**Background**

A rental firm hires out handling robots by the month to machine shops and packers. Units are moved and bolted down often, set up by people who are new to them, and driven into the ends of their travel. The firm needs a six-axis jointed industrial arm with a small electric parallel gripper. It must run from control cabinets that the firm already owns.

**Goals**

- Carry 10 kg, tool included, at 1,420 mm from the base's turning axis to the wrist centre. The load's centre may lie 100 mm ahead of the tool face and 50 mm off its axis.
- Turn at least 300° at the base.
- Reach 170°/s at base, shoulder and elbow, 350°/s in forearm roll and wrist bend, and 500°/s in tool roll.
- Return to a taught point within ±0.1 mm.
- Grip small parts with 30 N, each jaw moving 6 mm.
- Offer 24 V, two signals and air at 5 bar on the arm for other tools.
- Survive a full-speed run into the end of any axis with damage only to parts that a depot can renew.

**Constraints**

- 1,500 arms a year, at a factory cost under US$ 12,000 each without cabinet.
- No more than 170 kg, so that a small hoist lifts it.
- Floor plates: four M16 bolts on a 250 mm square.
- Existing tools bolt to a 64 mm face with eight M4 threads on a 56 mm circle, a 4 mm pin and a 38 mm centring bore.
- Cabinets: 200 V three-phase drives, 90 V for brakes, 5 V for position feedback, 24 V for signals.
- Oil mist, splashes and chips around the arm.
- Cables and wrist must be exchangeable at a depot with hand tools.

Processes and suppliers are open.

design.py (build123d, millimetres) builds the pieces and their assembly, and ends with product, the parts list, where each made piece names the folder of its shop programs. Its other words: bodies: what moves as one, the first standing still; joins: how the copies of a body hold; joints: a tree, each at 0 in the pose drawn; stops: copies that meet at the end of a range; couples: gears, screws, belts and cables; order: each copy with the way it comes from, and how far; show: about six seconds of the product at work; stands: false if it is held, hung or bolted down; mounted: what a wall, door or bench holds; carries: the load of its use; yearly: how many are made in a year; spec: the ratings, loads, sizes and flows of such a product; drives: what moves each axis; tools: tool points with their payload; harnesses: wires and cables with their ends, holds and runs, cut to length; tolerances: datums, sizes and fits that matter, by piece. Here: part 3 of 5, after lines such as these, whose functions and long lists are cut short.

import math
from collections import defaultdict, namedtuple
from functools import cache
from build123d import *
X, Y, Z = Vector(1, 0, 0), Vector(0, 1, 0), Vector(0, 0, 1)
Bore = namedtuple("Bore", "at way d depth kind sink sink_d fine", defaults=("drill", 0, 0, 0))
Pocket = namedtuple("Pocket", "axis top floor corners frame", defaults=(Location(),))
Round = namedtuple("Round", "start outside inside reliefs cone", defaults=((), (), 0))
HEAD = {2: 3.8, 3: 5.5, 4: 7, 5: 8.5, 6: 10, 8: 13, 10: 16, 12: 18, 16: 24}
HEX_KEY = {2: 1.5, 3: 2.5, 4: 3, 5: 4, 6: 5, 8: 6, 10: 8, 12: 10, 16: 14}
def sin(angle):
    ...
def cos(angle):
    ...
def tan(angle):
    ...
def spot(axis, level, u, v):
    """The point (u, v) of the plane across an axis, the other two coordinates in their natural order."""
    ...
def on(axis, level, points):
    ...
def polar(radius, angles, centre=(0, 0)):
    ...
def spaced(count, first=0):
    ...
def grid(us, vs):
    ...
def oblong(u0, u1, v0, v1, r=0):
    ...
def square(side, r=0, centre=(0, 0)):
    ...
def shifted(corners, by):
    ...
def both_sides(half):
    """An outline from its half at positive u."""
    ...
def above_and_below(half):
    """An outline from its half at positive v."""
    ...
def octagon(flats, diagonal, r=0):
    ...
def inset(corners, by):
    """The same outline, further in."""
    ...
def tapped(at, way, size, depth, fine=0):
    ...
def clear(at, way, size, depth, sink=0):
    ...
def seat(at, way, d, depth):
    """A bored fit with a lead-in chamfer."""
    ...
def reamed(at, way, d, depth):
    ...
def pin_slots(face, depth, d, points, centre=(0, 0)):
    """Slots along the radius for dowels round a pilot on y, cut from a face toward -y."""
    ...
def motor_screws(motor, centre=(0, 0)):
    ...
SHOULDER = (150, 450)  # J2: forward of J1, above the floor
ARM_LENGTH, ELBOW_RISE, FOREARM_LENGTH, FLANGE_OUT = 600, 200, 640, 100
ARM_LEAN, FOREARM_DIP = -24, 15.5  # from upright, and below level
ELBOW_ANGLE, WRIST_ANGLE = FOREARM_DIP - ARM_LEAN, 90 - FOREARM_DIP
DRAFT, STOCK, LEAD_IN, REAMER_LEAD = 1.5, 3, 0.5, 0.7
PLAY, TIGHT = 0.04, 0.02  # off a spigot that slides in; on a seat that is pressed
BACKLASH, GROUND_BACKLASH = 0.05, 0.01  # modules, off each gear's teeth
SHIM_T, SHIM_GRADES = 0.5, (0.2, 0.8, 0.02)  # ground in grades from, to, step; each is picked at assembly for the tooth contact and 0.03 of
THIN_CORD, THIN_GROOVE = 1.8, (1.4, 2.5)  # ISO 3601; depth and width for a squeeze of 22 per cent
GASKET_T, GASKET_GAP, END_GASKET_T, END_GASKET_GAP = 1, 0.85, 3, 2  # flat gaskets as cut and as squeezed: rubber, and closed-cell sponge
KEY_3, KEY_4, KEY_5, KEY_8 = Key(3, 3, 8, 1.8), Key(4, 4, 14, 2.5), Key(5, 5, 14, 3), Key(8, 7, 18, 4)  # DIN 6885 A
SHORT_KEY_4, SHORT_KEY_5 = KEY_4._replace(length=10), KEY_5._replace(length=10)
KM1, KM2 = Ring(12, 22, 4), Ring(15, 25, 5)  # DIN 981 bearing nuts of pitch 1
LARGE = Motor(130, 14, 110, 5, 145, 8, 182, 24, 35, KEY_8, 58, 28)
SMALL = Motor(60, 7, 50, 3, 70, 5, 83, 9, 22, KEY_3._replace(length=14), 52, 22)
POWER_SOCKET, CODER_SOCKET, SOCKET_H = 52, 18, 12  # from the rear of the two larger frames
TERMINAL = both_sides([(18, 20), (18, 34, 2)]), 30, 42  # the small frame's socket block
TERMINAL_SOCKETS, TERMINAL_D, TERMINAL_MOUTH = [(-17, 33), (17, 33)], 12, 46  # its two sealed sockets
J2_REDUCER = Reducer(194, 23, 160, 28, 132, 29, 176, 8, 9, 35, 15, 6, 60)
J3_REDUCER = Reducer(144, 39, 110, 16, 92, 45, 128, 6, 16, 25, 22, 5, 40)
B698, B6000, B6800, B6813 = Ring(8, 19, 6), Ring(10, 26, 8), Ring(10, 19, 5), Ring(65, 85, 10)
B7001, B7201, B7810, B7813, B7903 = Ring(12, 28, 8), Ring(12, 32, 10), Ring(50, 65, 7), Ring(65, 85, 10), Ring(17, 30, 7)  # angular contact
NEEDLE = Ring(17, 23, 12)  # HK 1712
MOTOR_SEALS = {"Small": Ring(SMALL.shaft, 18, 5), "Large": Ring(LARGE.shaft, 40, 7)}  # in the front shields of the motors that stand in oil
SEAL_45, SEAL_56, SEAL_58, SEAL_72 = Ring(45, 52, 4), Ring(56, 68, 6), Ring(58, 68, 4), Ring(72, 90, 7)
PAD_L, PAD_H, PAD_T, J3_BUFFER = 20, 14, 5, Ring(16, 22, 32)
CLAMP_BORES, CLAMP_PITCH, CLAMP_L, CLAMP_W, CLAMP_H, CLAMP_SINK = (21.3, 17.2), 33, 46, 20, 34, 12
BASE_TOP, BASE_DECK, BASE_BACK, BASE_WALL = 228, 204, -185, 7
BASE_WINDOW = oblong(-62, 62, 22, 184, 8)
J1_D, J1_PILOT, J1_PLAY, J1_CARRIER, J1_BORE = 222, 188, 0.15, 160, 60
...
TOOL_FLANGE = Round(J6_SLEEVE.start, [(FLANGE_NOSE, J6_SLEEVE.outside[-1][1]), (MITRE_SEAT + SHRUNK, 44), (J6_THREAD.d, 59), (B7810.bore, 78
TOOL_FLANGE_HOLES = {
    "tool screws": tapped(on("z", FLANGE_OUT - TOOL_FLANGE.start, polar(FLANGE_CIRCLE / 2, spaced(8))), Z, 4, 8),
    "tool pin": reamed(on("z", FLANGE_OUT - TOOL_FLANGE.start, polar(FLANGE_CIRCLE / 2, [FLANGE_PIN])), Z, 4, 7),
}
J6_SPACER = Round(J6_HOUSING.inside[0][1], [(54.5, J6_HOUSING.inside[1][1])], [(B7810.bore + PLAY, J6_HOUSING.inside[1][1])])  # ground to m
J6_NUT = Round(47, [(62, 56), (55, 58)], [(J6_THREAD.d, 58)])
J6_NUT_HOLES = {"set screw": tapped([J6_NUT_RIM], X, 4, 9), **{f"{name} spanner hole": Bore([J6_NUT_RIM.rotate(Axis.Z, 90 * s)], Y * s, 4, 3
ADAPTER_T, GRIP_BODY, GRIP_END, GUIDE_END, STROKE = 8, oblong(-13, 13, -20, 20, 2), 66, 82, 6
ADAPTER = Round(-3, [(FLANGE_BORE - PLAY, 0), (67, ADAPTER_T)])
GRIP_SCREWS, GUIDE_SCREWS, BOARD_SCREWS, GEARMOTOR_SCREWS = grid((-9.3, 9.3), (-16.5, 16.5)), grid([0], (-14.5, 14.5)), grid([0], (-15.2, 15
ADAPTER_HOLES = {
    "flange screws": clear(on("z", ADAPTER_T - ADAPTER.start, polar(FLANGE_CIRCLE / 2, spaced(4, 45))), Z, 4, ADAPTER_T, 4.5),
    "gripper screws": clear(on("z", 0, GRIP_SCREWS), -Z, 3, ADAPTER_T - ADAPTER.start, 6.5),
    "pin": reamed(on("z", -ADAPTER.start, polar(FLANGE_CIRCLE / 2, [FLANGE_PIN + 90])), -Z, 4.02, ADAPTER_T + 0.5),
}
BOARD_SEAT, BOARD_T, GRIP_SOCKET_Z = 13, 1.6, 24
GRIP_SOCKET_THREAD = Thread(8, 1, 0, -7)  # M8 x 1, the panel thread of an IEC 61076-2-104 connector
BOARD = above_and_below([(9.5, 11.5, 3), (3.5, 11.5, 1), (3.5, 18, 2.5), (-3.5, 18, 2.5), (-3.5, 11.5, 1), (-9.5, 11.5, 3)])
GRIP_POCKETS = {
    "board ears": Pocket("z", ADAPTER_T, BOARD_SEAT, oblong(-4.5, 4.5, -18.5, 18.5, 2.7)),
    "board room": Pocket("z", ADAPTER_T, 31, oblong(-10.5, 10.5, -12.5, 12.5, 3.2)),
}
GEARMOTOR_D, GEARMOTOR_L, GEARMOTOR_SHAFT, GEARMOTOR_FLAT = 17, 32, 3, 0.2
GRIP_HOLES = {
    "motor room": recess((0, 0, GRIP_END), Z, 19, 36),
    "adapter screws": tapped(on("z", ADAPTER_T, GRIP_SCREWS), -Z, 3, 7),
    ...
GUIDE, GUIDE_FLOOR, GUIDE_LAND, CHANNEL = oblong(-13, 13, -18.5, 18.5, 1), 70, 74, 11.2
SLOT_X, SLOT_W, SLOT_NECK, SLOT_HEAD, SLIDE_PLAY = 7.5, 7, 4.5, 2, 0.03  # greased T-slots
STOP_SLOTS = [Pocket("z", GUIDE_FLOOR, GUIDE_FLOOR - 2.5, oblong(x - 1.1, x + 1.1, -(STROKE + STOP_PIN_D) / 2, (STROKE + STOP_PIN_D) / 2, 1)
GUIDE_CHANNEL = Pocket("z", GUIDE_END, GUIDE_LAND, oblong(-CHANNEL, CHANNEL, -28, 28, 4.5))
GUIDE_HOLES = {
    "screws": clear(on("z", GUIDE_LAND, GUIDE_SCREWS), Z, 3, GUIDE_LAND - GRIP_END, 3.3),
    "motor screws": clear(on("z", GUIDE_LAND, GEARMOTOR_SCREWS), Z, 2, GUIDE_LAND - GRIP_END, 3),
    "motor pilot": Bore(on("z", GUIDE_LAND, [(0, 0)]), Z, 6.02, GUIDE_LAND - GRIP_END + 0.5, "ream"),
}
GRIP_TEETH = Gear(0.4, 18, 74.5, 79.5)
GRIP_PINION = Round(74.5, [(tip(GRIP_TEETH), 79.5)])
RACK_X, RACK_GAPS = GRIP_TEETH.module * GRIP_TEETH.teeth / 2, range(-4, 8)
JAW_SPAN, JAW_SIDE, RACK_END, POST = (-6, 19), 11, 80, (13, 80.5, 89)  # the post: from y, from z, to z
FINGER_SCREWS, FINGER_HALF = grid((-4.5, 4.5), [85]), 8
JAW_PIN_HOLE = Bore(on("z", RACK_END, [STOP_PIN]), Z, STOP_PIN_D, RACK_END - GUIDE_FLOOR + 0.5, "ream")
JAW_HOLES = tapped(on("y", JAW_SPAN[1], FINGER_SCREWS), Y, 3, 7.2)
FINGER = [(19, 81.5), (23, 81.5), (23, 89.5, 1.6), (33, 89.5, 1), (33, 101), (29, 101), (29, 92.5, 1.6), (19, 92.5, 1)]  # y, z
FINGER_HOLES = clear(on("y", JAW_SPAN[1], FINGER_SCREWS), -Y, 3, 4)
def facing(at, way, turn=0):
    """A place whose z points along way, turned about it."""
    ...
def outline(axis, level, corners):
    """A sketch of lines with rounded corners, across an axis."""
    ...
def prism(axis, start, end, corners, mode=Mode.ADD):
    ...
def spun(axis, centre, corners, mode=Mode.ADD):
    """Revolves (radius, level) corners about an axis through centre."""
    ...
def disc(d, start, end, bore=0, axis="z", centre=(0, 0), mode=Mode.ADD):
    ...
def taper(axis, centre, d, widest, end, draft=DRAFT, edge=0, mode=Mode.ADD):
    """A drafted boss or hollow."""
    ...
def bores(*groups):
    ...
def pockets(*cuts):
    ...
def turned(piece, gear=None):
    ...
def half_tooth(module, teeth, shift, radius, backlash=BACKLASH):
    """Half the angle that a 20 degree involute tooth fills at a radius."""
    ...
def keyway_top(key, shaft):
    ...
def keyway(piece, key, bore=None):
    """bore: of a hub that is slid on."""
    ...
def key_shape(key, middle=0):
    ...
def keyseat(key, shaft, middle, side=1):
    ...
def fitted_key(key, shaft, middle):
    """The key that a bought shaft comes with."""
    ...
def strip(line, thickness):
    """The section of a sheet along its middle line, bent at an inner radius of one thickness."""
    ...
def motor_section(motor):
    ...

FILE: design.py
def make_plate_gasket():
    with BuildPart() as gasket:
        prism("x", PLATE_SEAT - GASKET_T, PLATE_SEAT, PLATE)
        prism("x", PLATE_SEAT - GASKET_T, PLATE_SEAT, BASE_WINDOW, Mode.SUBTRACT)
        bores(clear(on("x", PLATE_SEAT - GASKET_T, PLATE_SCREWS), -X, 5, GASKET_T))
    return gasket.part


# ================================================================ turned pieces and gears
def make_cable_tube():
    with BuildPart() as tube:
        turned(CABLE_TUBE)
    return tube.part


def make_j2_post():
    with BuildPart() as post:
        turned(J2_POST)
        bores(J2_POST_HOLE)
    return post.part


def make_j3_pin():
    with BuildPart() as pin:
        turned(J3_PIN)
    return pin.part


def make_j1_wheel():
    with BuildPart() as wheel:
        turned(J1_WHEEL, J1_WHEEL_TEETH)
        keyway(J1_WHEEL, KEY_8)
    return wheel.part


def make_j1_pinion():
    with BuildPart() as pinion:
        turned(J1_PINION, J1_PINION_TEETH)
        keyway(J1_PINION, KEY_8)
        bores(J1_PINION_SCREW)
    return pinion.part


SPINDLE_KEYSEAT = keyseat(KEY_8, B6813.bore, SPINDLE_KEY - SPINDLE.start)
IDLER_KEYSEAT = keyseat(KEY_4, IDLER.outside[1][0], IDLER_KEY - IDLER.start)
CROSS_KEYSEATS = [keyseat(SHORT_KEY_5, B7903.bore, at - CROSS_SHAFT.start, side) for at in (MITRE_KEYS, RING_KEYS) for side in (1, -1)]
J6_DRIVE_KEYSEATS = {f"{name} keyseat": keyseat(KEY_3, B6800.bore, x - PULLEY_X) for name, x in (("pulley", PULLEY_X + 8), ("coupling", J6_KEYS[0]))}
J5_TAIL_KEYSEAT, J6_TAIL_KEYSEAT = (keyseat(KEY_3, PINION_TAIL, x - RETAINER_FACE) for x in (J5_KEY, J6_KEYS[1]))
FLANGE_KEYSEAT = keyseat(SHORT_KEY_4, MITRE_SEAT, FLANGE_KEY - TOOL_FLANGE.start)

def make_j4_spindle():
    with BuildPart() as spindle:
        turned(SPINDLE)
        pockets(SPINDLE_KEYSEAT)
        bores(SPINDLE_HOLES)
    return spindle.part


def spring_pockets(side, turn=0):
    """Half of each spring's room, in the ring gear (1) or the split gear (-1): as long as the free spring."""
    face, ends = 0 if side > 0 else SPLIT_T, sorted((-side * SPRING_FITTED / 2, side * (SPRING_FREE - SPRING_FITTED / 2)))
    room = oblong(SPRING_R - SPRING_D / 2 - 1.3, SPRING_R + SPRING_D / 2 + 1.3, *ends, 1.3)
    return {f"spring pocket {k}": Pocket("z", face, face + side * (SPRING_D / 2 + 0.1), room, Rot(0, 0, angle - turn)) for k, angle in enumerate(SPRING_ANGLES, 1)}


J4_GEAR_POCKETS, SPLIT_POCKETS = spring_pockets(1), spring_pockets(-1, SPLIT_TURN)


def make_j4_gear():
    with BuildPart() as gear:
        turned(J4_GEAR, J4_GEAR_TEETH)
        keyway(J4_GEAR, KEY_8)
        pockets(*J4_GEAR_POCKETS.values())
        bores(*J4_GEAR_HOLES.values())
    return gear.part


def make_j4_split_gear():
    with BuildPart() as gear:
        turned(SPLIT_GEAR, SPLIT_TEETH)
        pockets(*SPLIT_POCKETS.values())
        bores(*SPLIT_HOLES.values())
    return gear.part


def make_j4_spring():
    with BuildPart() as spring:
        disc(SPRING_D, 0, SPRING_FITTED, SPRING_D - 2 * SPRING_WIRE)
    return spring.part


def make_j4_sleeve():
    with BuildPart() as sleeve:
        turned(J4_SLEEVE)
    return sleeve.part


def make_j4_spacer():
    with BuildPart() as spacer:
        turned(J4_SPACER)
    return spacer.part


def make_j4_nut():
    with BuildPart() as nut:
        turned(J4_NUT)
        bores(*J4_NUT_HOLES.values())
    return nut.part


def make_j4_idler():
    with BuildPart() as idler:
        turned(IDLER, IDLER_TEETH)
        pockets(IDLER_KEYSEAT)
    return idler.part


def make_j4_wheel():
    with BuildPart() as wheel:
        turned(J4_WHEEL, J4_WHEEL_TEETH)
        keyway(J4_WHEEL, KEY_4)
    return wheel.part


def make_j4_pinion():
    with BuildPart() as pinion:
        turned(J4_PINION, J4_PINION_TEETH)
        pockets(J4_PINION_KEYWAY)
        bores(*J4_PINION_HOLES.values())
    return pinion.part


def make_j5_wheel():
    with BuildPart() as wheel:
        turned(J5_WHEEL, J5_WHEEL_TEETH)
        keyway(J5_WHEEL, KEY_3)
    return wheel.part


def make_j5_pinion():
    with BuildPart() as pinion:
        turned(J5_PINION, J5_PINION_TEETH)
        bores(*J5_PINION_HOLES.values())
        keyway(J5_PINION, KEY_3, SMALL.shaft)
    return pinion.part


def make_cross_spacer():
    with BuildPart() as spacer:
        turned(CROSS_SPACER)
    return spacer.part


def make_j6_drive_shaft():
    with BuildPart() as shaft:
        turned(J6_DRIVE_SHAFT)
        pockets(*J6_DRIVE_KEYSEATS.values())
    return shaft.part


def make_j6_coupling():
    with BuildPart() as sleeve:
        turned(J6_COUPLING)
        bores(*J6_COUPLING_HOLES.values())
        keyway(J6_COUPLING, KEY_3, PINION_TAIL)
    return sleeve.part


def make_j5_hub():
    with BuildPart() as hub:
        turned(J5_HUB)
        bores(*J5_HUB_HOLES.values())
    return hub.part


def make_cross_shaft():
    with BuildPart() as shaft:
        turned(CROSS_SHAFT)
        pockets(*CROSS_KEYSEATS)
    return shaft.part


def make_j6_housing():
    with BuildPart() as housing:
        turned(J6_HOUSING)
        bores(J6_HOUSING_HOLES)
    return housing.part


def make_tool_flange():
    with BuildPart() as flange:
        turned(TOOL_FLANGE)
        pockets(FLANGE_KEYSEAT)
        bores(*TOOL_FLANGE_HOLES.values())
    return flange.part


def make_j6_sleeve():
    with BuildPart() as sleeve:
        turned(J6_SLEEVE)
    return sleeve.part


def make_j6_spacer():
    with BuildPart() as spacer:
        turned(J6_SPACER)
    return spacer.part


def make_j6_nut():
    with BuildPart() as nut:
        turned(J6_NUT)
        bores(*J6_NUT_HOLES.values())
    return nut.part


def make_adapter():
    with BuildPart() as adapter:
        turned(ADAPTER)
        bores(*ADAPTER_HOLES.values())
    return adapter.part


def flatted(play=0):
    """The section of the gearmotor's shaft."""
    r = (GEARMOTOR_SHAFT + play) / 2
    half = math.degrees(math.acos(1 - GEARMOTOR_FLAT / r))
    start, middle, end = polar(r, (half, 180, -half))
    return Face(Wire([Edge.make_three_point_arc(start, middle, end), Edge.make_line(end, start)]))


def make_gripper_pinion():
    with BuildPart() as pinion:
        turned(GRIP_PINION, GRIP_TEETH)
        extrude(flatted(PLAY), GRIP_TEETH.end - GRIP_TEETH.start, dir=Z, mode=Mode.SUBTRACT)
    return pinion.part


# ================================================================ milled pieces
def make_j1_stop():
    with BuildPart() as block:
        prism("z", 0, J1_STOP_H, J1_STOP)
        bores(*J1_STOP_HOLES.values())
    return block.part


def make_j2_stop():
    with BuildPart() as block:
        prism("z", 0, J2_STOP_H, J2_STOP)
        bores(*J2_STOP_HOLES.values())
    return block.part


def make_wrist_plate():
    with BuildPart() as plate:
        prism("x", FOREARM_END, WRIST_BACK, WRIST_PLATE)
        bores(*WRIST_PLATE_HOLES.values())
    return plate.part


def make_retainer(axis):
    with BuildPart() as plate:
        prism("x", RETAINER_FACE - RETAINER_T, RETAINER_FACE, RETAINERS[axis])
        bores(*RETAINER_HOLES[axis].values())
    return plate.part


def make_j6_bracket():
    with BuildPart() as bracket:
        prism("x", J6_PLATE, J6_FOOT_END, J6_BRACKET)
        pockets(*J6_BRACKET_POCKETS.values())
        bores(*J6_BRACKET_HOLES.values())
    return bracket.part


def make_gripper_housing():
    with BuildPart() as housing:
        prism("z", ADAPTER_T, GRIP_END, GRIP_BODY)
        pockets(*GRIP_POCKETS.values())
        bores(*GRIP_HOLES.values())
    return housing.part


def t_slot(x, play=0):
    head, neck, lip = SLOT_W / 2 - play, SLOT_NECK / 2 - play, GUIDE_FLOOR + SLOT_HEAD - play
    return shifted(both_sides([(head, GUIDE_FLOOR + play), (head, lip), (neck, lip), (neck, GUIDE_LAND + play)]), (x, 0))


def make_jaw_guide():
    with BuildPart() as guide:
        prism("z", GRIP_END, GUIDE_END, GUIDE)
        pockets(GUIDE_CHANNEL)
        for side in (1, -1):
            prism("y", -20, 20, t_slot(side * SLOT_X), Mode.SUBTRACT)
        pockets(*STOP_SLOTS)
        bores(*GUIDE_HOLES.values())
    return guide.part


def make_jaw():
    m, (post_y, post_top, post_end) = GRIP_TEETH.module, POST
    half_gap = lambda depth: m * (math.pi / 4 + BACKLASH / 2 - depth * tan(20))
    gap = above_and_below([(RACK_X + depth * m, half_gap(depth)) for depth in (-1.2, 1.25)])
    with BuildPart() as jaw:
        prism("y", *JAW_SPAN, t_slot(SLOT_X, SLIDE_PLAY))
        prism("y", *JAW_SPAN, oblong(RACK_X - m, JAW_SIDE, GUIDE_LAND + SLIDE_PLAY, RACK_END))
        prism("y", post_y, JAW_SPAN[1], [(RACK_X - m, RACK_END), (JAW_SIDE, RACK_END), (JAW_SIDE, post_end), (-JAW_SIDE, post_end), (-JAW_SIDE, post_top), (RACK_X - m, post_top)])
        for k in RACK_GAPS:
            prism("z", GUIDE_LAND, RACK_END, shifted(gap, (0, k * math.pi * m)), Mode.SUBTRACT)
        bores(JAW_PIN_HOLE, JAW_HOLES)
    return jaw.part


def make_finger():
    with BuildPart() as finger:
        prism("x", -FINGER_HALF, FINGER_HALF, FINGER)
        bores(FINGER_HOLES)
    return finger.part


def make_gripper_board():
    with BuildPart() as board:
        prism("z", 0, BOARD_T, BOARD)
        bores(Bore(on("z", BOARD_T, BOARD_SCREWS), Z, 2.2, BOARD_T))
    return board.part


# ================================================================ sheet pieces
def make_connector_plate():
    with BuildPart() as plate:
        prism("x", PLATE_FACE, BASE_BACK, PLATE)
        for body, at in (*((INLET_BODY, at) for at in INLETS), (BATTERY_BODY, BATTERY_AT)):
            prism("x", PLATE_FACE, BASE_BACK, shifted(inset(body, -0.4), at), Mode.SUBTRACT)
        bores(*PLATE_HOLES.values())
    return plate.part


def shim(size, holes=()):
    with BuildPart() as ring:
        disc(size.d, 0, size.width, size.bore)
        if holes:
            bores(clear(on("z", size.width, holes), Z, 4, size.width))
    return ring.part


def make_nut_bar():
    with BuildPart() as bar:
        prism("z", 0, NUT_BAR_T, NUT_BAR)
        bores(NUT_BAR_HOLES)
    return bar.part


def make_base_bracket():
    with BuildPart() as bracket:
        prism("z", 0, BASE_DECK, strip(BASE_BRACKET, BRACKET_T))
        prism("y", 0, 60, BASE_BRACKET_WEB, Mode.INTERSECT)
        bores(*BASE_BRACKET_HOLES.values())
    return bracket.part


def make_turret_bracket():
    with BuildPart() as bracket:
        prism("y", -CLAMP_L / 2 - 1, CLAMP_L / 2 + 1, strip(TURRET_BRACKET, BRACKET_T))
        bores(*TURRET_BRACKET_HOLES.values())
    return bracket.part


def make_cable_cover():
    web, root = COVER_SEAT - COVER_T / 2, COVER_SPAN[1] + 10
    with BuildPart() as cover:
        prism("z", *COVER_SPAN, strip(both_sides([(COVER_HALF, ARM_OUTER - 2), (COVER_HALF, web)]), COVER_T))
        prism("x", 7 - COVER_HALF, COVER_HALF - 7, strip([(web, COVER_SPAN[1]), (web, root), (web - COVER_TONGUE * sin(COVER_FLARE), root + COVER_TONGUE * cos(COVER_FLARE))], COVER_T))
        for z in COVER_TIES:
            for side in (1, -1):
                prism("y", COVER_SEAT - COVER_T, COVER_SEAT, [(side * x, z + v, r) for x, v, r in TIE_SLOT], Mode.SUBTRACT)
        bores(clear(on("y", COVER_SEAT - COVER_T, COVER_SCREWS), -Y, 6, COVER_T))
    return cover.part


def make_cable_box():
    (near, far), front, tab = BOX_SIDES, BOX_FRONT - BOX_T / 2, NECK_FACE + BOX_T / 2
    with BuildPart() as box:
        prism("z", BOX_FLOOR + 6, BOX_TOP, strip([(tab, near - 23), (tab, near), (front, near), (front, far), (tab + 15, far)], BOX_T))
        prism("z", BOX_GAP_TOP, BOX_TOP, oblong(NECK_FACE, BOX_FRONT, near - 23, near + 2 * BOX_T), Mode.SUBTRACT)
        prism("y", near + 7, far - 7, strip([(front, BOX_UPSTAND), (front, BOX_FLOOR), (tab + 6, BOX_FLOOR)], BOX_T))
        bores(clear(on("x", NECK_FACE + BOX_T, BOX_SCREWS) + on("x", BOX_FRONT, BOX_TOP_SCREWS), X, 5, BOX_T))
    return box.part


def make_service_bracket():
    plate, top, (rear, front) = J3_MOTOR_FACE + SERVICE_T / 2, SERVICE_TOP - SERVICE_T / 2, SERVICE_SPAN
    with BuildPart() as bracket:
        prism("x", rear, front, strip([(plate, 0), (plate, top), (SERVICE_SIDE, top), (SERVICE_SIDE, SERVICE_TOP - 18)], SERVICE_T))
        prism("y", SERVICE_SIDE - SERVICE_T, 0, SERVICE_PLATE, Mode.INTERSECT)
        for side in (1, -1):
            prism("y", J3_MOTOR_FACE, 0, shifted([(v, side * u, r) for u, v, r in TIE_SLOT], SERVICE_TIE), Mode.SUBTRACT)
        bores(clear(on("y", J3_MOTOR_FACE + SERVICE_T, SERVICE_SCREWS), Y, 5, SERVICE_T), Bore(on("z", SERVICE_TOP, [TOOL_SOCKET_AT, AIR_OUTLET_AT]), Z, UNION_D + 0.4, SERVICE_T))
    return bracket.part


def make_lead_bracket():
    with BuildPart() as bracket:
        prism("y", FOREARM_PARTING, FOREARM_PARTING + BRACKET_T, LEAD_BRACKET)
        bores(clear(on("y", FOREARM_PARTING, LEAD_BRACKET_SCREWS), -Y, 4, BRACKET_T))
    return bracket.part


def make_j4_bracket():
    with BuildPart() as bracket:
        prism("y", -22, 22, strip(J4_BRACKET, SERVICE_T))
        prism("z", ELBOW_RISE, ELBOW_TOP, above_and_below([(J4_TIE_X - 16, 6), (11, 6), (15, 22), (ELBOW_BACK, 22)]), Mode.INTERSECT)
        bores(clear(on("x", ELBOW_BACK - SERVICE_T, J4_BRACKET_SCREWS), -X, 5, SERVICE_T))
    return bracket.part


# ================================================================ bought parts
@cache
def socket_screw(d, length):
    with BuildPart() as screw:
        spun("z", (0, 0), [(0, -length), (0.4 * d, -length), (d / 2, 0.1 * d - length), (d / 2, 0), (HEAD[d] / 2, 0), (HEAD[d] / 2, 0.9 * d), (HEAD[d] / 2 - 0.09 * d, d), (0, d)])
        prism("z", 0.45 * d, d, hexagon(HEX_KEY[d]), Mode.SUBTRACT)
    return screw.part


def hexagon(flats):
    return polar(flats / 2 / cos(30), spaced(6))


@cache
def set_screw(d, length):
    with BuildPart() as screw:
        spun("z", (0, 0), [(0, -length), (0.4 * d, -length), (d / 2, 0.1 * d - length), (d / 2, 0), (0, 0)])
        prism("z", -0.39 * d, 0, hexagon(d / 2), Mode.SUBTRACT)
    return screw.part


def dowel(d, length):
    with BuildPart() as pin:
        Cylinder(d / 2, length, align=(Align.CENTER, Align.CENTER, Align.MIN))
        chamfer(pin.edges().filter_by(GeomType.CIRCLE), d / 10)
    return pin.part


def parallel_key(key):
    with BuildPart() as part:
        prism("x", 0, key.height, key_shape(key))
    return part.part


def o_ring(bore, cord=THIN_CORD):
    with BuildPart() as ring:
        Torus((bore + cord) / 2, cord / 2)
    return ring.part


def bearing_nut(size):
    with BuildPart() as nut:  # it bears with its face at z = 0
        spun("z", (0, 0), [(size.bore / 2, 0), (size.d / 2 - 2.5, 0), (size.d / 2, 1), (size.d / 2, size.width), (size.bore / 2, size.width)])
        with PolarLocations(size.d / 2, 4):
            Box(4, 3, 3 * size.width, mode=Mode.SUBTRACT)
    return nut.part


def make_needle_bearing():
    with BuildPart() as cup:  # with its needles
        spun("z", (0, 0), race(NEEDLE.d, NEEDLE.bore + PLAY, NEEDLE.width))
    return cup.part


def make_seal_bolt():
    with BuildPart() as bolt:  # the rubber ring under its head is left out
        spun("z", (0, 0), [(0, -8), (2.4, -8), (3, -7.4), (3, 0), (5, 0), (5, 3.5), (4.5, 4), (0, 4)])
        prism("z", 1, 4, hexagon(4), Mode.SUBTRACT)
    return bolt.part


def make_lock_nut():
    with BuildPart() as nut:  # ISO 7040 M5
        prism("z", 0, 6.2, hexagon(8))
        spun("z", (0, 0), [(2.5, 0), (4, 0), (4.7, 0.55), (4.7, 4.15), (4, 4.7), (3.75, 4.7), (3.2, 6.2), (2.5, 6.2)], Mode.INTERSECT)
    return nut.part


def plain_ring(size):
    with BuildPart() as ring:
        disc(size.d, 0, size.width, size.bore)
    return ring.part


def make_buffer_pad():
    with BuildPart() as pad:
        prism("z", 0, PAD_T, oblong(-PAD_L / 2, PAD_L / 2, -PAD_H / 2, PAD_H / 2, 1))
    return pad.part


def race(fit_d, land_d, width):
    return [(fit_d / 2, 0, 0.4), (fit_d / 2, width, 0.4), (land_d / 2, width), (land_d / 2, 0)]


def inner_ring(size):
    with BuildPart() as ring:
        spun("z", (0, 0), race(size.bore, size.bore + 0.32 * (size.d - size.bore), size.width))
    return ring.part


def outer_ring(size):
    """With its balls, cage and shields."""
    with BuildPart() as ring:
        spun("z", (0, 0), race(size.d, size.bore + 0.7 * (size.d - size.bore), size.width))
        disc(size.d - 1, 0.3, size.width - 0.3, size.bore + 0.32 * (size.d - size.bore) + 0.1)
    return ring.part


def with_ball_row(ring, size, ball, mode):
    """A deep-groove bearing's balls, as one torus: they run in the inner ring's groove, and hold the outer ring both ways."""
    with BuildPart() as part:
        add(ring)
        with Locations((0, 0, size.width / 2)):
            Torus((size.bore + size.d) / 4, ball / 2, mode=mode)
    return part.part


def lip_seal(size):
    lip, case, w = size.bore / 2, size.d / 2, size.width
    with BuildPart() as seal:
        spun("z", (0, 0), [(lip + 0.6, 0), (case, 0), (case, w), (case - 1, w), (case - 1, 1.2), (lip + 1.6, 1.2), (lip + 1.2, w - 0.6), (lip, w - 0.6), (lip, w - 1.8)])
    return seal.part


def motor_rooms(motor):
    """Diameter, start and end of the stator's bore and of the brake's room."""
    return (0.54 * motor.frame, motor.flange + 6, 0.66 * motor.length), (0.76 * motor.frame, 0.72 * motor.length, 0.9 * motor.length)


def cap_taps():
    return tapped(on("z", LARGE.length, CAP_SCREWS), Z, 4, 9)


def shaft_tap(motor, reducer):
    return tapped(on("z", -motor.shaft_l, [(0, 0)]), -Z, reducer.bolt, 13)

def motor_stator(motor, seal=None):
    """The flange's face is z = 0, the shaft points to -z and the sockets to +y."""
    with BuildPart() as case:
        prism("z", 0, motor.flange, octagon(motor.frame, 1.15 * motor.circle, 1))
        prism("z", motor.flange, motor.length, motor_section(motor))
        for z in (part * motor.length for part in MOTOR_SEAMS):
            extrude(outline("z", z, square(2 * motor.frame)) - outline("z", z, inset(motor_section(motor), 0.6)), 1, dir=Z, mode=Mode.SUBTRACT)
        spun("z", (0, 0), [(0, 0), (motor.pilot / 2 - PLAY / 2, 0), (motor.pilot / 2 - PLAY / 2, -motor.pilot_h, LEAD_IN), (0, -motor.pilot_h)])
        if motor is SMALL:
            section, start, end = TERMINAL
            prism("z", start, end, section)
            for at in TERMINAL_SOCKETS:
                disc(TERMINAL_D, start, TERMINAL_MOUTH, centre=at)
                disc(TERMINAL_D - 3, TERMINAL_MOUTH - 10, TERMINAL_MOUTH, centre=at, mode=Mode.SUBTRACT)
        else:
            for d, back in ((22, POWER_SOCKET), (16, CODER_SOCKET)):
                at, side = (0, motor.length - back), motor.frame / 2
                prism("y", side, side + 3, square(d + 6, 2, at))
                disc(d, side + 3, side + SOCKET_H, d - 3, "y", at)
                disc(d - 6, side + 3, side + SOCKET_H - 1, 0, "y", at)
        for room in (*motor_rooms(motor), (motor.shaft + 0.1, -motor.pilot_h, motor.length)):
            disc(*room, mode=Mode.SUBTRACT)
        if seal:
            disc(seal.d, -motor.pilot_h, seal.width - motor.pilot_h, mode=Mode.SUBTRACT)
        bores(clear(on("z", motor.flange, motor_screws(motor)), Z, motor.screw, motor.flange), *[cap_taps()] * (motor is LARGE))
    return case.part


def motor_seal(motor, size):
    with BuildPart() as seal:  # its lip looks out, to the gears
        with Locations(facing((0, 0, size.width - motor.pilot_h), -Z)):
            add(lip_seal(size))
    return seal.part


def motor_rotor(motor, reducer=None):
    d, start, end = motor_rooms(motor)[0]
    with BuildPart() as rotor:
        spun("z", (0, 0), [(0, -motor.shaft_l), (motor.shaft / 2, -motor.shaft_l, LEAD_IN), (motor.shaft / 2, motor.length - 0.5), (0, motor.length - 0.5)])
        disc(d - 1, start + 0.1, end - 0.1)
        fitted_key(motor.key, motor.shaft, motor.key.length / 2 + 4 - motor.shaft_l)
        if reducer:
            bores(shaft_tap(motor, reducer))
    return rotor.part


def motor_brake(motor):
    d, start, end = motor_rooms(motor)[1]
    with BuildPart() as brake:
        disc(d, start, end, motor.shaft + 1)
        disc(d, start + 3, start + 5, 0.8 * d, mode=Mode.SUBTRACT)
    return brake.part


def pulse_coder(motor):
    with BuildPart() as coder:
        taper("z", (0, 0), motor.coder, motor.length, motor.length + motor.coder_h, 4, 3)
    return coder.part


O_RING_CORD, O_RING_GROOVE, O_RING_AT = 2.5, (2, 3.4), 6  # depth and width; from the flange


def case_holes(reducer):
    return clear(on("z", reducer.flange, polar(reducer.circle / 2, spaced(12, 15))), Z, reducer.screw, reducer.flange, reducer.sink)


def o_ring_groove(pilot, z):
    depth, width = O_RING_GROOVE
    disc(pilot + 2, z - width / 2, z + width / 2, pilot - 2 * depth, mode=Mode.SUBTRACT)


def reducer_case(reducer):
    """The flange's seat is z = 0; the output looks to +z."""
    with BuildPart() as case:
        disc(reducer.d, 0, reducer.flange)
        spun("z", (0, 0), [(0, 0), (reducer.pilot / 2 - PLAY / 2, 0), (reducer.pilot / 2 - PLAY / 2, -reducer.pilot_l, 1), (0, -reducer.pilot_l)])
        disc(reducer.carrier + 0.1, -reducer.pilot_l, reducer.flange, mode=Mode.SUBTRACT)
        disc(reducer.carrier + 8.2, -8.1, 14.1, mode=Mode.SUBTRACT)
        o_ring_groove(reducer.pilot, -O_RING_AT)
        bores(case_holes(reducer))
    return case.part


J2_CARRIER_TAPS = tapped(on("z", J2_REDUCER.out, J2_ARM_SCREWS), Z, 16, 25)
J3_CARRIER_TAPS = tapped(on("z", J3_REDUCER.out, J3_ARM_SCREWS), Z, 10, 18)
J2_CARRIER_DOWELS, J3_CARRIER_DOWELS = reamed(on("z", J2_REDUCER.out, J2_ARM_DOWELS), Z, 12, 12), reamed(on("z", J3_REDUCER.out, J3_ARM_DOWELS), Z, 8, 8)
J1_CASE_TAPS = tapped(on("z", TURRET_UNDER, J1_CASE_SCREWS), Z, 10, 19)
J1_CARRIER_HOLES = clear(on("z", J1_CARRIER_TOP, J1_CARRIER_SCREWS), Z, 10, J1_CARRIER_TOP - J1_SEAT, 12)


def reducer_carrier(reducer, *holes):
    """With its cranks, lobed discs and main bearings."""
    with BuildPart() as carrier:
        spun("z", (0, 0), oblong(reducer.sleeve / 2 + 0.5, (reducer.carrier - PLAY) / 2, -reducer.pilot_l, reducer.out, LEAD_IN))
        disc(reducer.carrier + 8, -8, 14, reducer.carrier - 2)
        bores(*holes)
    return carrier.part


def bolt_seat(reducer, motor, face):
    return motor.shaft_l - face + reducer.bolt_l - 10


def reducer_input(reducer, motor, face):
    """face: how far behind the reducer's seat the motor's flange lies."""
    start, shaft_end = motor.pilot_h + 1 - face, motor.shaft_l - face
    with BuildPart() as gear:
        spun("z", (0, 0), [(0, start), (reducer.sleeve / 2, start, 1), (reducer.sleeve / 2, reducer.nose, 1), (0, reducer.nose)])
        disc(motor.shaft + 0.02, start, shaft_end, mode=Mode.SUBTRACT)
        prism("z", start, shaft_end, oblong(0, keyway_top(motor.key, motor.shaft), -motor.key.width / 2, motor.key.width / 2), Mode.SUBTRACT)
        bores(clear(on("z", reducer.nose, [(0, 0)]), Z, reducer.bolt, reducer.nose - shaft_end, reducer.nose - bolt_seat(reducer, motor, face)))
    return gear.part


def make_j1_case():
    with BuildPart() as case:
        disc(J1_D, J1_CASE, TURRET_UNDER, J1_CARRIER + 0.1)
        spun("z", (0, 0), [(J1_CARRIER / 2 + 0.05, TURRET_UNDER), ((J1_PILOT - J1_PLAY) / 2, TURRET_UNDER), ((J1_PILOT - J1_PLAY) / 2, J1_PILOT_TOP, 1), (J1_CARRIER / 2 + 0.05, J1_PILOT_TOP)])
        disc(J1_CARRIER + 8.2, J1_CASE + 7.9, TURRET_UNDER + 2.1, mode=Mode.SUBTRACT)
        o_ring_groove(J1_PILOT, TURRET_UNDER + O_RING_AT)
        bores(J1_CASE_TAPS)
    return case.part


def make_j1_carrier():
    with BuildPart() as carrier:
        spun("z", (0, 0), oblong(J1_BORE / 2, (J1_CARRIER - PLAY) / 2, J1_SEAT, J1_CARRIER_TOP, LEAD_IN))
        disc(J1_CARRIER + 8, J1_CASE + 8, TURRET_UNDER + 2, J1_CARRIER - 2)
        disc(J1_INPUT.outside[0][0] + 0.1, J1_INPUT.start - 0.1, J1_CARRIER_TOP, mode=Mode.SUBTRACT)
        bores(J1_CARRIER_HOLES)
    return carrier.part


def make_j1_input():
    with BuildPart() as sleeve:
        turned(J1_INPUT)
        fitted_key(KEY_8._replace(length=14), J1_INPUT.outside[1][0], 26)
    return sleeve.part


J5_INNER_HOLES = clear(on("y", BODY_RIM, J5_INNER_SCREWS), Y, 4, BODY_RIM - J5_RING_WEB)
J5_INNER_SLOTS = pin_slots(BODY_RIM, BODY_RIM - J5_RING_WEB, 4, J5_DOWELS)  # the bearing and the hypoid ring are ordered with them
J5_OUTER_HOLES = clear(on("y", WRIST_INNER, J5_OUTER_SCREWS), Y, 4, J5_BEARING_FLANGE.width, 4)


def make_j5_outer_ring():
    with BuildPart() as ring:
        disc(J5_BEARING.d, J5_LEDGE, WRIST_INNER, J5_RACE + 0.1, "y")
        disc(J5_BEARING_FLANGE.d, WRIST_INNER - J5_BEARING_FLANGE.width, WRIST_INNER, J5_RACE + 0.1, "y")
        spun("y", (0, 0), roller_row(0.1), Mode.SUBTRACT)
        bores(J5_OUTER_HOLES, seat((0, WRIST_INNER, 0), Y, SEAL_58.d, SEAL_58.width))
    return ring.part


def roller_row(play=0):
    return polar(3.2 + play, spaced(4), (J5_RACE / 2, (J5_LEDGE + WRIST_INNER - SEAL_58.width) / 2))


def make_j5_inner_ring():
    with BuildPart() as ring:
        disc(J5_RACE, J5_LEDGE, BODY_RIM, J5_BEARING.bore, "y")
        spun("y", (0, 0), roller_row())
        bores(J5_INNER_HOLES)
        pockets(*J5_INNER_SLOTS)
    return ring.part


def crown(radii, teeth, offset, floor, top):
    """A hypoid ring's skewed face teeth, drawn only up to the pinion's tips."""
    width, skew = 100 / teeth, math.copysign(400 / teeth, offset)
    faces = [outline("y", floor, [*polar(radii[0], (a - width, a + width)), *polar(radii[1] - 0.3, (a + skew + width, a + skew - width))]) for a in spaced(teeth)]
    extrude(faces, top - floor, dir=Y)


J5_HYPOID, J6_HYPOID, J1_RATIO, J2_RATIO, J3_RATIO = 45, 40, 50, 121, 126


def make_j5_hypoid_ring():
    with BuildPart() as ring:
        root = J5_SHAFT[0] + PINIONS["J5"].tips / 2 + TIP_CLEARANCE
        spun("y", (0, 0), [(J5_BEARING.bore / 2, J5_RING_BACK), (J5_CROWN[1], J5_RING_BACK), (J5_CROWN[1], root), (J5_CROWN[0] - 1, root), (30, J5_RING_WEB), (J5_BEARING.bore / 2, J5_RING_WEB)])
        crown(J5_CROWN, J5_HYPOID, J5_SHAFT[1], root, root - TIP_CLEARANCE + PLAY)
        bores(J5_INNER_HOLES)
        pockets(*J5_INNER_SLOTS)
    return ring.part


def make_j6_hypoid_ring():
    with BuildPart() as ring:
        root, nut = J6_SHAFT[0] - PINIONS["J6"].tips / 2 - TIP_CLEARANCE, J6_RING_BACK + KM2.width
        spun("y", (0, 0), [(CROSS_BORE / 2, J5_RING_WEB), (12, J5_RING_WEB), (12, J5_RING_WEB - 1), (17, J5_RING_WEB - 1), (17, J5_RING_WEB - 5.5), (21, J5_RING_WEB - 5.5), (J6_CROWN[0] - 2, root),
                           (J6_CROWN[1], root), (J6_CROWN[1], J6_RING_BACK), (17, J6_RING_BACK), (17, nut), (CROSS_BORE / 2, nut)])
        crown(J6_CROWN, J6_HYPOID, J6_SHAFT[1], root, root + TIP_CLEARANCE - PLAY)
        top = keyway_top(KEY_5, B7903.bore)
        prism("y", J6_RING_BACK, J5_RING_WEB, oblong(-top, top, -KEY_5.width / 2, KEY_5.width / 2), Mode.SUBTRACT)
    return ring.part


def hypoid_pinion(size, radii, tail_keyseat):
    """z = 0 under the nut. The head is drawn as the cone over its spiral teeth."""
    neck, nose, heel = (FOREARM_LENGTH - math.sqrt(r * r - size.at[1] ** 2) - RETAINER_FACE for r in (J5_CROWN[1] + 4, *radii))
    start, screwed, shoulder, journal = size.tail - RETAINER_FACE, J5_WHEEL_TEETH.end - RETAINER_FACE, 2 * size.pair.width + SHIM_T, size.needle + 0.5 - RETAINER_FACE
    with BuildPart() as pinion:
        spun("z", (0, 0), [(0, start), (PINION_TAIL / 2, start, LEAD_IN), (PINION_TAIL / 2, screwed), (size.pair.bore / 2, screwed), (size.pair.bore / 2, shoulder), (NEEDLE.bore / 2, shoulder), (NEEDLE.bore / 2, journal),
                           (PINION_NECK / 2, journal + 2), (PINION_NECK / 2, neck), (HYPOID_D / 2, neck + 2), (HYPOID_D / 2, heel + size.ramp - 2), (size.tips / 2, heel + size.ramp), (size.tips / 2 - 0.3, nose, 1), (0, nose)])
        pockets(tail_keyseat)
    return pinion.part


def mitre_gear(hub, key, keyways, first=0):
    """z = 0 where the two axes cross; hub: its (radius, z) corners; first: the first tooth's angle from the keyway."""
    m, r, k = MITRE_MODULE, MITRE_MODULE * MITRE_TEETH / 2, cos(45)
    toe = 1 - MITRE_FACE * k / r
    flank = [(v * k / (2 * r - v * k), half_tooth(m, MITRE_TEETH / k, 0, v, GROUND_BACKLASH) / k) for v in (r / k - 1.25 * m, r / k, r / k + m)]
    teeth = lambda z: [p for a in spaced(MITRE_TEETH, first) for side in (-1, 1) for slope, half in flank[::-side] for p in polar(slope * z, [a + side * half])]
    with BuildPart() as gear:
        loft([outline("z", z, teeth(z)) for z in (0.75 * r, 1.15 * r)], ruled=True)
        spun("z", (0, 0), [(hub[0][0], toe * (r + 2)), (toe * (r - 2), toe * (r + 2)), (toe * (r + 2), toe * (r - 2)), (r + 2, r - 2), (r - 3, r + 3), (hub[0][0], r + 3)], Mode.INTERSECT)
        spun("z", (0, 0), hub)
        for side in (1, -1)[:keyways]:
            prism("z", 0, 2 * r, oblong(0, side * keyway_top(key, 2 * hub[0][0]), -key.width / 2, key.width / 2), Mode.SUBTRACT)
    return gear.part


CROSS_MITRE_HUB = [(CROSS_BORE / 2, 31), (16, 31), (16, 40), (12, 40), (12, 42 - SHIM_T), (CROSS_BORE / 2, 42 - SHIM_T)]
FLANGE_MITRE_HUB = oblong(MITRE_SEAT / 2, 29, 33, 44)


def pulley_d(teeth):
    return teeth * BELT_PITCH / math.pi - 0.76


def pulley_tap(shaft):
    return tapped([Vector(0, shaft / 2 + PULLEY_WALL, PULLEY_W + PULLEY_HUB / 2)], Y, 4, PULLEY_WALL + 0.5)


MOTOR_PULLEY_TAP, SHAFT_PULLEY_TAP = pulley_tap(SMALL.shaft), pulley_tap(B6800.bore)


def pulley(teeth, shaft, flanges=()):
    with BuildPart() as wheel:
        disc(pulley_d(teeth), 0, PULLEY_W)
        with PolarLocations(pulley_d(teeth) / 2 - 0.3, teeth):
            Cylinder(0.85, 2 * PULLEY_W, mode=Mode.SUBTRACT)
        for z in flanges:
            disc(pulley_d(teeth) + 3, z, z + 1)
        hub = Round(0, [(shaft + 2 * PULLEY_WALL, PULLEY_W + PULLEY_HUB)])
        turned(hub)
        disc(shaft + 0.02, 0, PULLEY_W + PULLEY_HUB, mode=Mode.SUBTRACT)
        keyway(hub, KEY_3, shaft)
        bores(pulley_tap(shaft))
    return wheel.part


def make_belt():
    span, (driver, driven) = math.dist(J6_MOTOR, J6_SHAFT), (pulley_d(t) / 2 for t in PULLEY_TEETH)
    wrap = math.degrees(math.acos((driver - driven) / span))
    with BuildPart() as belt:
        for t, mode in ((BELT_T, Mode.ADD), (0, Mode.SUBTRACT)):
            a, b = polar(driver + t, (wrap, 180, -wrap)), polar(driven + t, (-wrap, 0, wrap), (span, 0))
            extrude(Face(Wire([Edge.make_three_point_arc(*a), Edge.make_line(a[2], b[0]), Edge.make_three_point_arc(*b), Edge.make_line(b[2], a[0])])), BELT_W, dir=Z, mode=mode)
    return belt.part


GEARMOTOR_TAPS = tapped(on("z", GRIP_END, GEARMOTOR_SCREWS), Z, 2, 4)


def make_gearmotor():
    with BuildPart() as case:
        disc(GEARMOTOR_D, GRIP_END - GEARMOTOR_L, GRIP_END)
        disc(6, GRIP_END, GRIP_END + 5)
        disc(GEARMOTOR_SHAFT + 0.06, GRIP_END - 8, GRIP_END + 5, mode=Mode.SUBTRACT)
        disc(8.2, GRIP_END - 10.1, GRIP_END - 7.9, mode=Mode.SUBTRACT)
        bores(GEARMOTOR_TAPS)
    return case.part


def make_gearmotor_shaft():
    with BuildPart() as shaft:
        disc(GEARMOTOR_SHAFT, GRIP_END - 8, GRIP_TEETH.start)
        extrude(flatted().moved(Pos(0, 0, GRIP_TEETH.start)), GRIP_TEETH.end - GRIP_TEETH.start, dir=Z)
        disc(8, GRIP_END - 10, GRIP_END - 8)
    return shaft.part


def make_eye_bolt():
    with BuildPart() as eye:  # DIN 580 M10, for 230 kg
        spun("z", (0, 0), [(0, -17), (5, -17), (5, 0), (12.5, 0), (12.5, 4, 1), (7.5, 8.5), (0, 8.5)])
        with Locations(facing((0, 0, 22.5), X)):
            Torus(17.5, 5)
    return eye.part


def make_grease_nipple():
    with BuildPart() as nipple:  # DIN 71412 A, M6
        spun("z", (0, 0), [(0, -5.5), (3, -5.5), (3, 3), (2, 5), (2, 6.5), (3.25, 8), (2.2, 10), (0, 10)])
        prism("z", 0, 3, hexagon(7))
    return nipple.part


def make_sight_glass():
    with BuildPart() as glass:
        disc(20.3, 0, 4.5)
        disc(14, 3.5, 4.5, mode=Mode.SUBTRACT)
    return glass.part


CLAMP_HOLES = clear(on("z", CLAMP_H, grid((-CLAMP_PITCH / 2, CLAMP_PITCH / 2), [0])), Z, 5, CLAMP_H, CLAMP_SINK)


def clamp_half(bore, upper=False):
    with BuildPart() as clamp:  # DIN 3015-1, without the rubber liner that grips the bundle
        prism("z", upper * CLAMP_H / 2, (1 + upper) * CLAMP_H / 2, oblong(-CLAMP_L / 2, CLAMP_L / 2, -CLAMP_W / 2, CLAMP_W / 2, 3))
        disc(bore, -CLAMP_W, CLAMP_W, axis="y", centre=(0, CLAMP_H / 2), mode=Mode.SUBTRACT)
        bores(CLAMP_HOLES)
    return clamp.part


def make_grommet():
    with BuildPart() as grommet:
        spun("z", (0, 0), [(0, -2), (GROMMET.d / 2 + 3, -2, 1.5), (GROMMET.d / 2 + 2, GROMMET.width + 2, 1.5), (0, GROMMET.width + 2)])
        disc(GROMMET.d + 8, 0, GROMMET.width, GROMMET.d, mode=Mode.SUBTRACT)  # as the hole squeezes it shut on the leads
        bores(Bore(on("z", -2, GROMMET_WAYS), -Z, GROMMET.bore, GROMMET.width + 4))
    return grommet.part


INLET_HOLES = clear(on("x", -4, INLET_SCREWS), -X, 4, 4)
BATTERY_FLANGE_T, BATTERY_LID_T = 4, 4
BATTERY_CASE_HOLES = clear(on("x", -BATTERY_FLANGE_T, BATTERY_CASE_SCREWS), -X, 4, BATTERY_FLANGE_T)
BATTERY_HOLES = clear(on("x", -BATTERY_FLANGE_T - BATTERY_LID_T, BATTERY_SCREWS), -X, 4, BATTERY_FLANGE_T + BATTERY_LID_T)


def inlet(pins):
    """The power inlet has pins and the signal inlet sockets, so that neither takes the other's hood; the earth contacts lead."""
    with BuildPart() as socket:
        prism("x", -4, 0, INLET_FLANGE)
        prism("x", -INLET_OUT, INLET_IN, INLET_BODY)
        prism("x", -INLET_OUT, -10, inset(INLET_BODY, 1.6), Mode.SUBTRACT)
        for at in INLET_EARTHS:
            prism("x", 2 - INLET_OUT, -10, shifted(oblong(-4, 4, -0.6, 0.6), at))
        if not pins:
            prism("x", -20, -10, oblong(-14.5, 14.5, -25, 25, 1))
        with Locations(Plane.YZ.offset(-15)):
            with Locations(*INLET_PINS):
                Cylinder(0.8, 10, mode=Mode.ADD if pins else Mode.SUBTRACT)
        disc(5, -22, 22, axis="y", centre=(-7, 0))
        bores(INLET_HOLES)
    return socket.part


def make_battery_case():
    with BuildPart() as case:
        prism("x", -BATTERY_FLANGE_T, 0, BATTERY_FLANGE)
        prism("x", 0, CELL_L, BATTERY_BODY)
        bores(Bore(on("x", -BATTERY_FLANGE_T, CELLS), -X, CELL_D + 0.4, CELL_L), BATTERY_HOLES, BATTERY_CASE_HOLES)
    return case.part


def make_battery_lid():
    with BuildPart() as lid:
        prism("x", -BATTERY_FLANGE_T - BATTERY_LID_T, -BATTERY_FLANGE_T, BATTERY_FLANGE)
        bores(BATTERY_HOLES, Bore(BATTERY_CASE_HOLES.at, X, HEAD[4] + 0.6, BATTERY_LID_T))
    return lid.part


def make_cell():
    with BuildPart() as cell:
        turned(Round(0, [(CELL_D, CELL_L - 1.5), (7, CELL_L)]))
    return cell.part


UNION_OUT, UNION_IN, UNION_NUT = 14, 10, 4


def bulkhead(bore, insert=0, passage=0, collar=0):
    """z = 0 is the panel's outer face; collar: where the fixed hexagon starts."""
    with BuildPart() as union:
        disc(UNION_D, -UNION_IN, UNION_OUT)
        prism("z", collar, collar + UNION_NUT, hexagon(16))
        disc(bore, UNION_NUT, UNION_OUT, insert, mode=Mode.SUBTRACT)
        if passage:
            disc(passage, -UNION_IN, UNION_NUT, mode=Mode.SUBTRACT)
    return union.part


def make_bulkhead_nut():
    with BuildPart() as nut:
        prism("z", -UNION_NUT, 0, hexagon(16))
        disc(UNION_D, -UNION_NUT, 0, mode=Mode.SUBTRACT)
    return nut.part


def make_gripper_socket():
    with BuildPart() as socket:
        disc(GRIP_SOCKET_THREAD.d, GRIP_SOCKET_THREAD.end, 3)
        prism("z", 0, 3, hexagon(10))
        disc(6.5, 3, 8)
    return socket.part


PLUG_KNEE, PLUG_LEG, PLUG_LEAN = 13, 16, 20


def make_gripper_plug():
    with BuildPart() as plug:
        spun("z", (0, 0), [(0, 3), (4.8, 3), (4.8, PLUG_KNEE + 4.5, 2), (0, PLUG_KNEE + 4.5)])
        with Locations(Pos(0, 0, PLUG_KNEE) * Rot(PLUG_LEAN - 90, 0, 0)):
            Cone(4, 2.8, PLUG_LEG, align=(Align.CENTER, Align.CENTER, Align.MIN))
        disc(6.5 - 4 * TIGHT, 3, 8, mode=Mode.SUBTRACT)
    return plug.part


# ================================================================ the links' frames; the robot faces -y
BASE = Rot(0, 0, -90)
ARM = BASE * Pos(SHOULDER[0], 0, SHOULDER[1]) * Rot(0, ARM_LEAN, 0)
ELBOW = ARM * Pos(0, 0, ARM_LENGTH) * Rot(0, ELBOW_ANGLE, 0)
FORE = ELBOW * Pos(0, 0, ELBOW_RISE)
CENTRE = FORE * Pos(FOREARM_LENGTH, 0, 0)
WRIST = CENTRE * Rot(0, WRIST_ANGLE, 0)
TOOL = WRIST * Pos(FLANGE_OUT, 0, 0) * Rot(0, 90, 0)

PLACES, BODIES, JOINS, SCREWS = defaultdict(list), defaultdict(list), [], {}


def point(frame, *at):
    return [round(v, 3) for v in (frame * Pos(*at)).position]


def heading(frame, way):
    return [round(v, 6) for v in (frame * Pos(way)).position - frame.position]


def along_x(frame, x, at=(0, 0), turn=0):
    return frame * facing((x, *at), X, turn)


def place(piece, body, at, pressed_on=None):
    PLACES[piece].append(at)
    copy = f"{piece}-{len(PLACES[piece])}"
    BODIES[body].append(copy)
    JOINS.extend([[copy, pressed_on, "press"]] if pressed_on else [])
    return copy


def step(copies, frame, way, travel):
    return {"put": copies, "from": heading(frame, way), "travel": travel} if travel else {"put": copies}


def fit(piece, body, at, way=Z, travel=0, pressed_on=None):
    """One copy, which comes from way in its own frame."""
    return step([place(piece, body, at, pressed_on)], at, way, travel)


def screws(size, length, body, frame, holes, lift=0):
    """Cap screws in a set of holes; lift is what lies between the holes' mouths and the heads."""
    SCREWS[name := f"Screw M{size}x{length}"] = size, length
    return step([place(name, body, frame * facing(p + holes.way * (lift - holes.sink), holes.way)) for p in holes.at], frame, holes.way, length + holes.sink + 2)


def grub(name, body, frame, holes, down=0):
    return step([place(name, body, frame * facing(p - holes.way * (holes.sink + down), holes.way)) for p in holes.at], frame, holes.way, 14)


def seated(piece, body, frame, holes):
    """A nipple, seal bolt, sleeve or washer on each spot face."""
    return step([place(piece, body, frame * facing(p - holes.way * holes.sink, holes.way)) for p in holes.at], frame, holes.way, holes.sink + 10)


def nuts(body, frame, holes, behind):
    return step([place("Lock nut", body, frame * facing(p - holes.way * behind, -holes.way)) for p in holes.at], frame, -holes.way, 12)


def dowels(length, body, frame, holes, host):
    """Pressed to the bottom of their holes."""
    return step([place(f"Dowel {holes.d}x{length}", body, frame * facing(p - holes.way * holes.depth, holes.way), host) for p in holes.at], frame, holes.way, length)


def key_in(key, body, shaft, keyseat):
    middle = sum(corner[1] for corner in keyseat.corners) / 4
    return fit(f"Key {key.width}x{key.height}x{key.length}", body, shaft * Rot(0, 0, 180 * (keyseat.floor < 0)) * Pos(abs(keyseat.floor), 0, middle), X, 10)


def ring_in(body, frame, groove):
    return fit(f"O-ring {groove.d - THIN_CORD:g}", body, frame * facing(groove.at[0] - groove.way * groove.depth / 2, groove.way), Z, 10)


def bearing(number, at, side, travel, inner, outer):
    """inner and outer: each ring's body, and the copy that it is pressed on or in."""
    return step([place(f"Bearing {number} {ring}", body, at, *host) for ring, (body, *host) in (("inner", inner), ("outer", outer))], at, Z * side, travel)


def servo(size, body, rotor, at, turn=0, travel=0):
    fixed = [place(f"{size} {part}", body, at) for part in ("motor", "brake", "pulse coder", *["motor seal"] * (size in MOTOR_SEALS))]
    return step([*fixed, place(f"{size} rotor", rotor, at * Rot(0, 0, turn))], at, Z, travel)


def servo_screws(motor, length, body, at):
    return screws(motor.screw, length, body, at, clear(on("z", motor.flange, motor_screws(motor)), Z, motor.screw, motor.flange))


def group(name, steps, frame, way, travel):
    return [{"group": name, "steps": steps}, step([f"@{name}"], frame, way, travel)]


def meshed(driver, turn, follower, toward):
    """The turn that puts the follower's teeth in the gaps of a driver at its turn; toward: where the follower lies."""
    return (toward + 180 + (180 - (turn - toward) * driver.teeth) / follower.teeth) % (360 / follower.teeth)


IDLER_TURN = meshed(J4_GEAR_TEETH, SPLIT_TURN / 2, IDLER_TEETH, IDLER_ANGLE)
J4_TURN = meshed(J4_WHEEL_TEETH, IDLER_TURN, J4_PINION_TEETH, 0)
J5_TURN = meshed(J5_WHEEL_TEETH, 0, J5_PINION_TEETH, J5_MOTOR_ANGLE)
J1_TURN = meshed(J1_WHEEL_TEETH, 0, J1_PINION_TEETH, 90)
BELT_TURN = math.degrees(math.atan2(J6_SHAFT[1] - J6_MOTOR[1], J6_SHAFT[0] - J6_MOTOR[0]))
M1 = BASE * facing((*J1_MOTOR, J1_MOTOR_FACE), Z)
M2 = BASE * facing(spot("y", J2_MOTOR_FACE, *SHOULDER), Y)
M3 = ELBOW * facing((0, J3_MOTOR_FACE, 0), Y, -90)
M4 = ELBOW * facing((ELBOW_BACK, *J4_MOTOR), -X, -90)
M5 = FORE * facing((FOREARM_END, *J5_MOTOR), -X, 180)
M6 = along_x(FORE, J6_MOTOR_FACE, J6_MOTOR)
R2 = BASE * facing(spot("y", J2_FACE, *SHOULDER), -Y)
R3 = ELBOW * facing((0, J3_FACE, 0), -Y)
J2_CARRIER_AT, J3_CARRIER_AT = ARM * facing((0, J2_FACE, 0), -Y), ARM * facing((0, J3_FACE, ARM_LENGTH), -Y)
J1_PINION_AT = BASE * facing((*J1_MOTOR, J1_PINION.start), Z, J1_TURN)
J4_PINION_AT = along_x(ELBOW, J4_PINION.start, J4_MOTOR, J4_TURN)
J5_PINION_AT = along_x(FORE, J5_PINION.start, J5_MOTOR, J5_TURN)
J6_DRIVE_AT = along_x(FORE, J6_DRIVE_SHAFT.start, J6_SHAFT, 90)
CROSS = WRIST * facing((0, 0, 0), -Y)
J5_TAIL_AT, J6_TAIL_AT = along_x(FORE, RETAINER_FACE, J5_SHAFT), along_x(FORE, RETAINER_FACE, J6_SHAFT, 90)
TURRET_SHELF_AT = BASE * Rot(0, 0, TURRET_CLAMP_ANGLE)
BASE_CLAMP = BASE * facing(spot("y", CLAMP_H / 2, *BASE_CLAMP_AT), -Y, -90)
TURRET_CLAMP = TURRET_SHELF_AT * facing((TURRET_CLAMP_R, 0, TURRET_SHELF), Z, -90)
ELBOW_CLAMP_AT = along_x(ELBOW, NECK_FACE, ELBOW_CLAMP, -90)
BATTERY = BASE * Pos(PLATE_FACE, *BATTERY_AT)
AIR_IN = BASE * facing((PLATE_FACE, *AIR_INLET), -X)
AIR_OUT, TOOL_SOCKET = (ELBOW * Pos(*at, SERVICE_TOP) for at in (AIR_OUTLET_AT, TOOL_SOCKET_AT))
JAWS = ("left jaw", 0), ("right jaw", 180)
GRIP_SOCKET = TOOL * facing(GRIP_HOLES["socket"].at[0], Y)

# ================================================================ order of assembly
ORDER = [
    # base and J1
    fit("Base", "base", BASE),
    fit("Cable tube", "base", BASE * Pos(0, 0, CABLE_TUBE.start), Z, 20),
    *group("J1 reducer", [
        {"put": [place("J1 reducer case", "turret", BASE), place("J1 reducer carrier", "base", BASE)]},
        fit("J1 O-ring", "turret", BASE * Pos(0, 0, TURRET_UNDER + O_RING_AT), Z, 50),
    ], BASE, Z, 110),
    screws(10, 55, "base", BASE, J1_CARRIER_HOLES),

    *group("J1 input", [  # the reducer's input comes loose, and stands on the press's table to take its gear and bearing
        fit("J1 reducer input", "J1 input", BASE * Pos(0, 0, J1_INPUT.start)),
        fit("J1 centre gear", "J1 input", BASE * Pos(0, 0, J1_WHEEL.start), Z, 50, "J1 reducer input-1"),
        bearing(6813, BASE * Pos(0, 0, J1_ROOF), 1, 30, ("J1 input", "J1 reducer input-1"), ("turret",)),
    ], BASE, Z, 70),
    dowels(32, "base", BASE, BASE_HOLES["stop dowels"], "Base-1"),
    fit("J1 stop block", "base", (stop := BASE * Pos(0, 0, BASE_TOP)), Z, 45),
    screws(10, 30, "base", stop, J1_STOP_HOLES["screws"]),
    *[fit("Buffer pad", "base", stop * facing((-J1_STOP_R, s * J1_TONGUE_HALF, J1_PAD_Z), Y * s), Z, 10) for s in (1, -1)],
    *group("turret", [fit("Turret", "turret", BASE), fit("J1 stop pin", "turret", BASE * Pos(J1_STOP_R, 0, TURRET_UNDER + J1_PIN_SUNK - J1_PIN_L), -Z, 35, "Turret-1")], BASE, Z, 90),
    screws(10, 60, "turret", BASE, TURRET_HOLES["J1 case screws"]),
    fit("Lip seal 56", "turret", BASE * facing((0, 0, TURRET_DECK - 3), -Z), -Z, 20, "Turret-1"),
    ring_in("turret", BASE, TURRET_HOLES["J1 motor O-ring"]),
    *group("J1 motor", [
        servo("Large", "turret", "J1 rotor", M1, J1_TURN),
        fit("J1 pinion", "J1 rotor", J1_PINION_AT, -Z, 35),
        grub("Set screw M6x8", "J1 rotor", J1_PINION_AT, J1_PINION_SCREW, 1),
    ], M1, Z, 60),
    servo_screws(LARGE, 25, "turret", M1),
    fit("Turret cable bracket", "turret", TURRET_SHELF_AT, Z, 20),
    screws(5, 12, "turret", TURRET_SHELF_AT, TURRET_BRACKET_HOLES["foot screws"]),
    fit("J2 stop post", "turret", (post := BASE * Pos(*J2_POST_AT, J2_POST.start)), Z, 20),
    screws(8, 45, "turret", post, J2_POST_HOLE),
    # J2 and lower arm
    fit("Lip seal 35", "turret", BASE * facing(spot("y", J2_MOTOR_FACE - 7.5, *SHOULDER), -Y), -Z, 50, "Turret-1"),
    *group("J2 reducer", [
        {"put": [place("J2 reducer case", "turret", R2), place("J2 reducer carrier", "arm", J2_CARRIER_AT), place("J2 reducer input", "J2 rotor", R2)]},
        dowels(32, "arm", J2_CARRIER_AT, J2_CARRIER_DOWELS, "J2 reducer carrier-1"),
        fit("J2 O-ring", "turret", R2 * Pos(0, 0, -O_RING_AT), -Z, 70),
    ], R2, Z, 90),
    screws(8, 25, "turret", R2, case_holes(J2_REDUCER)),
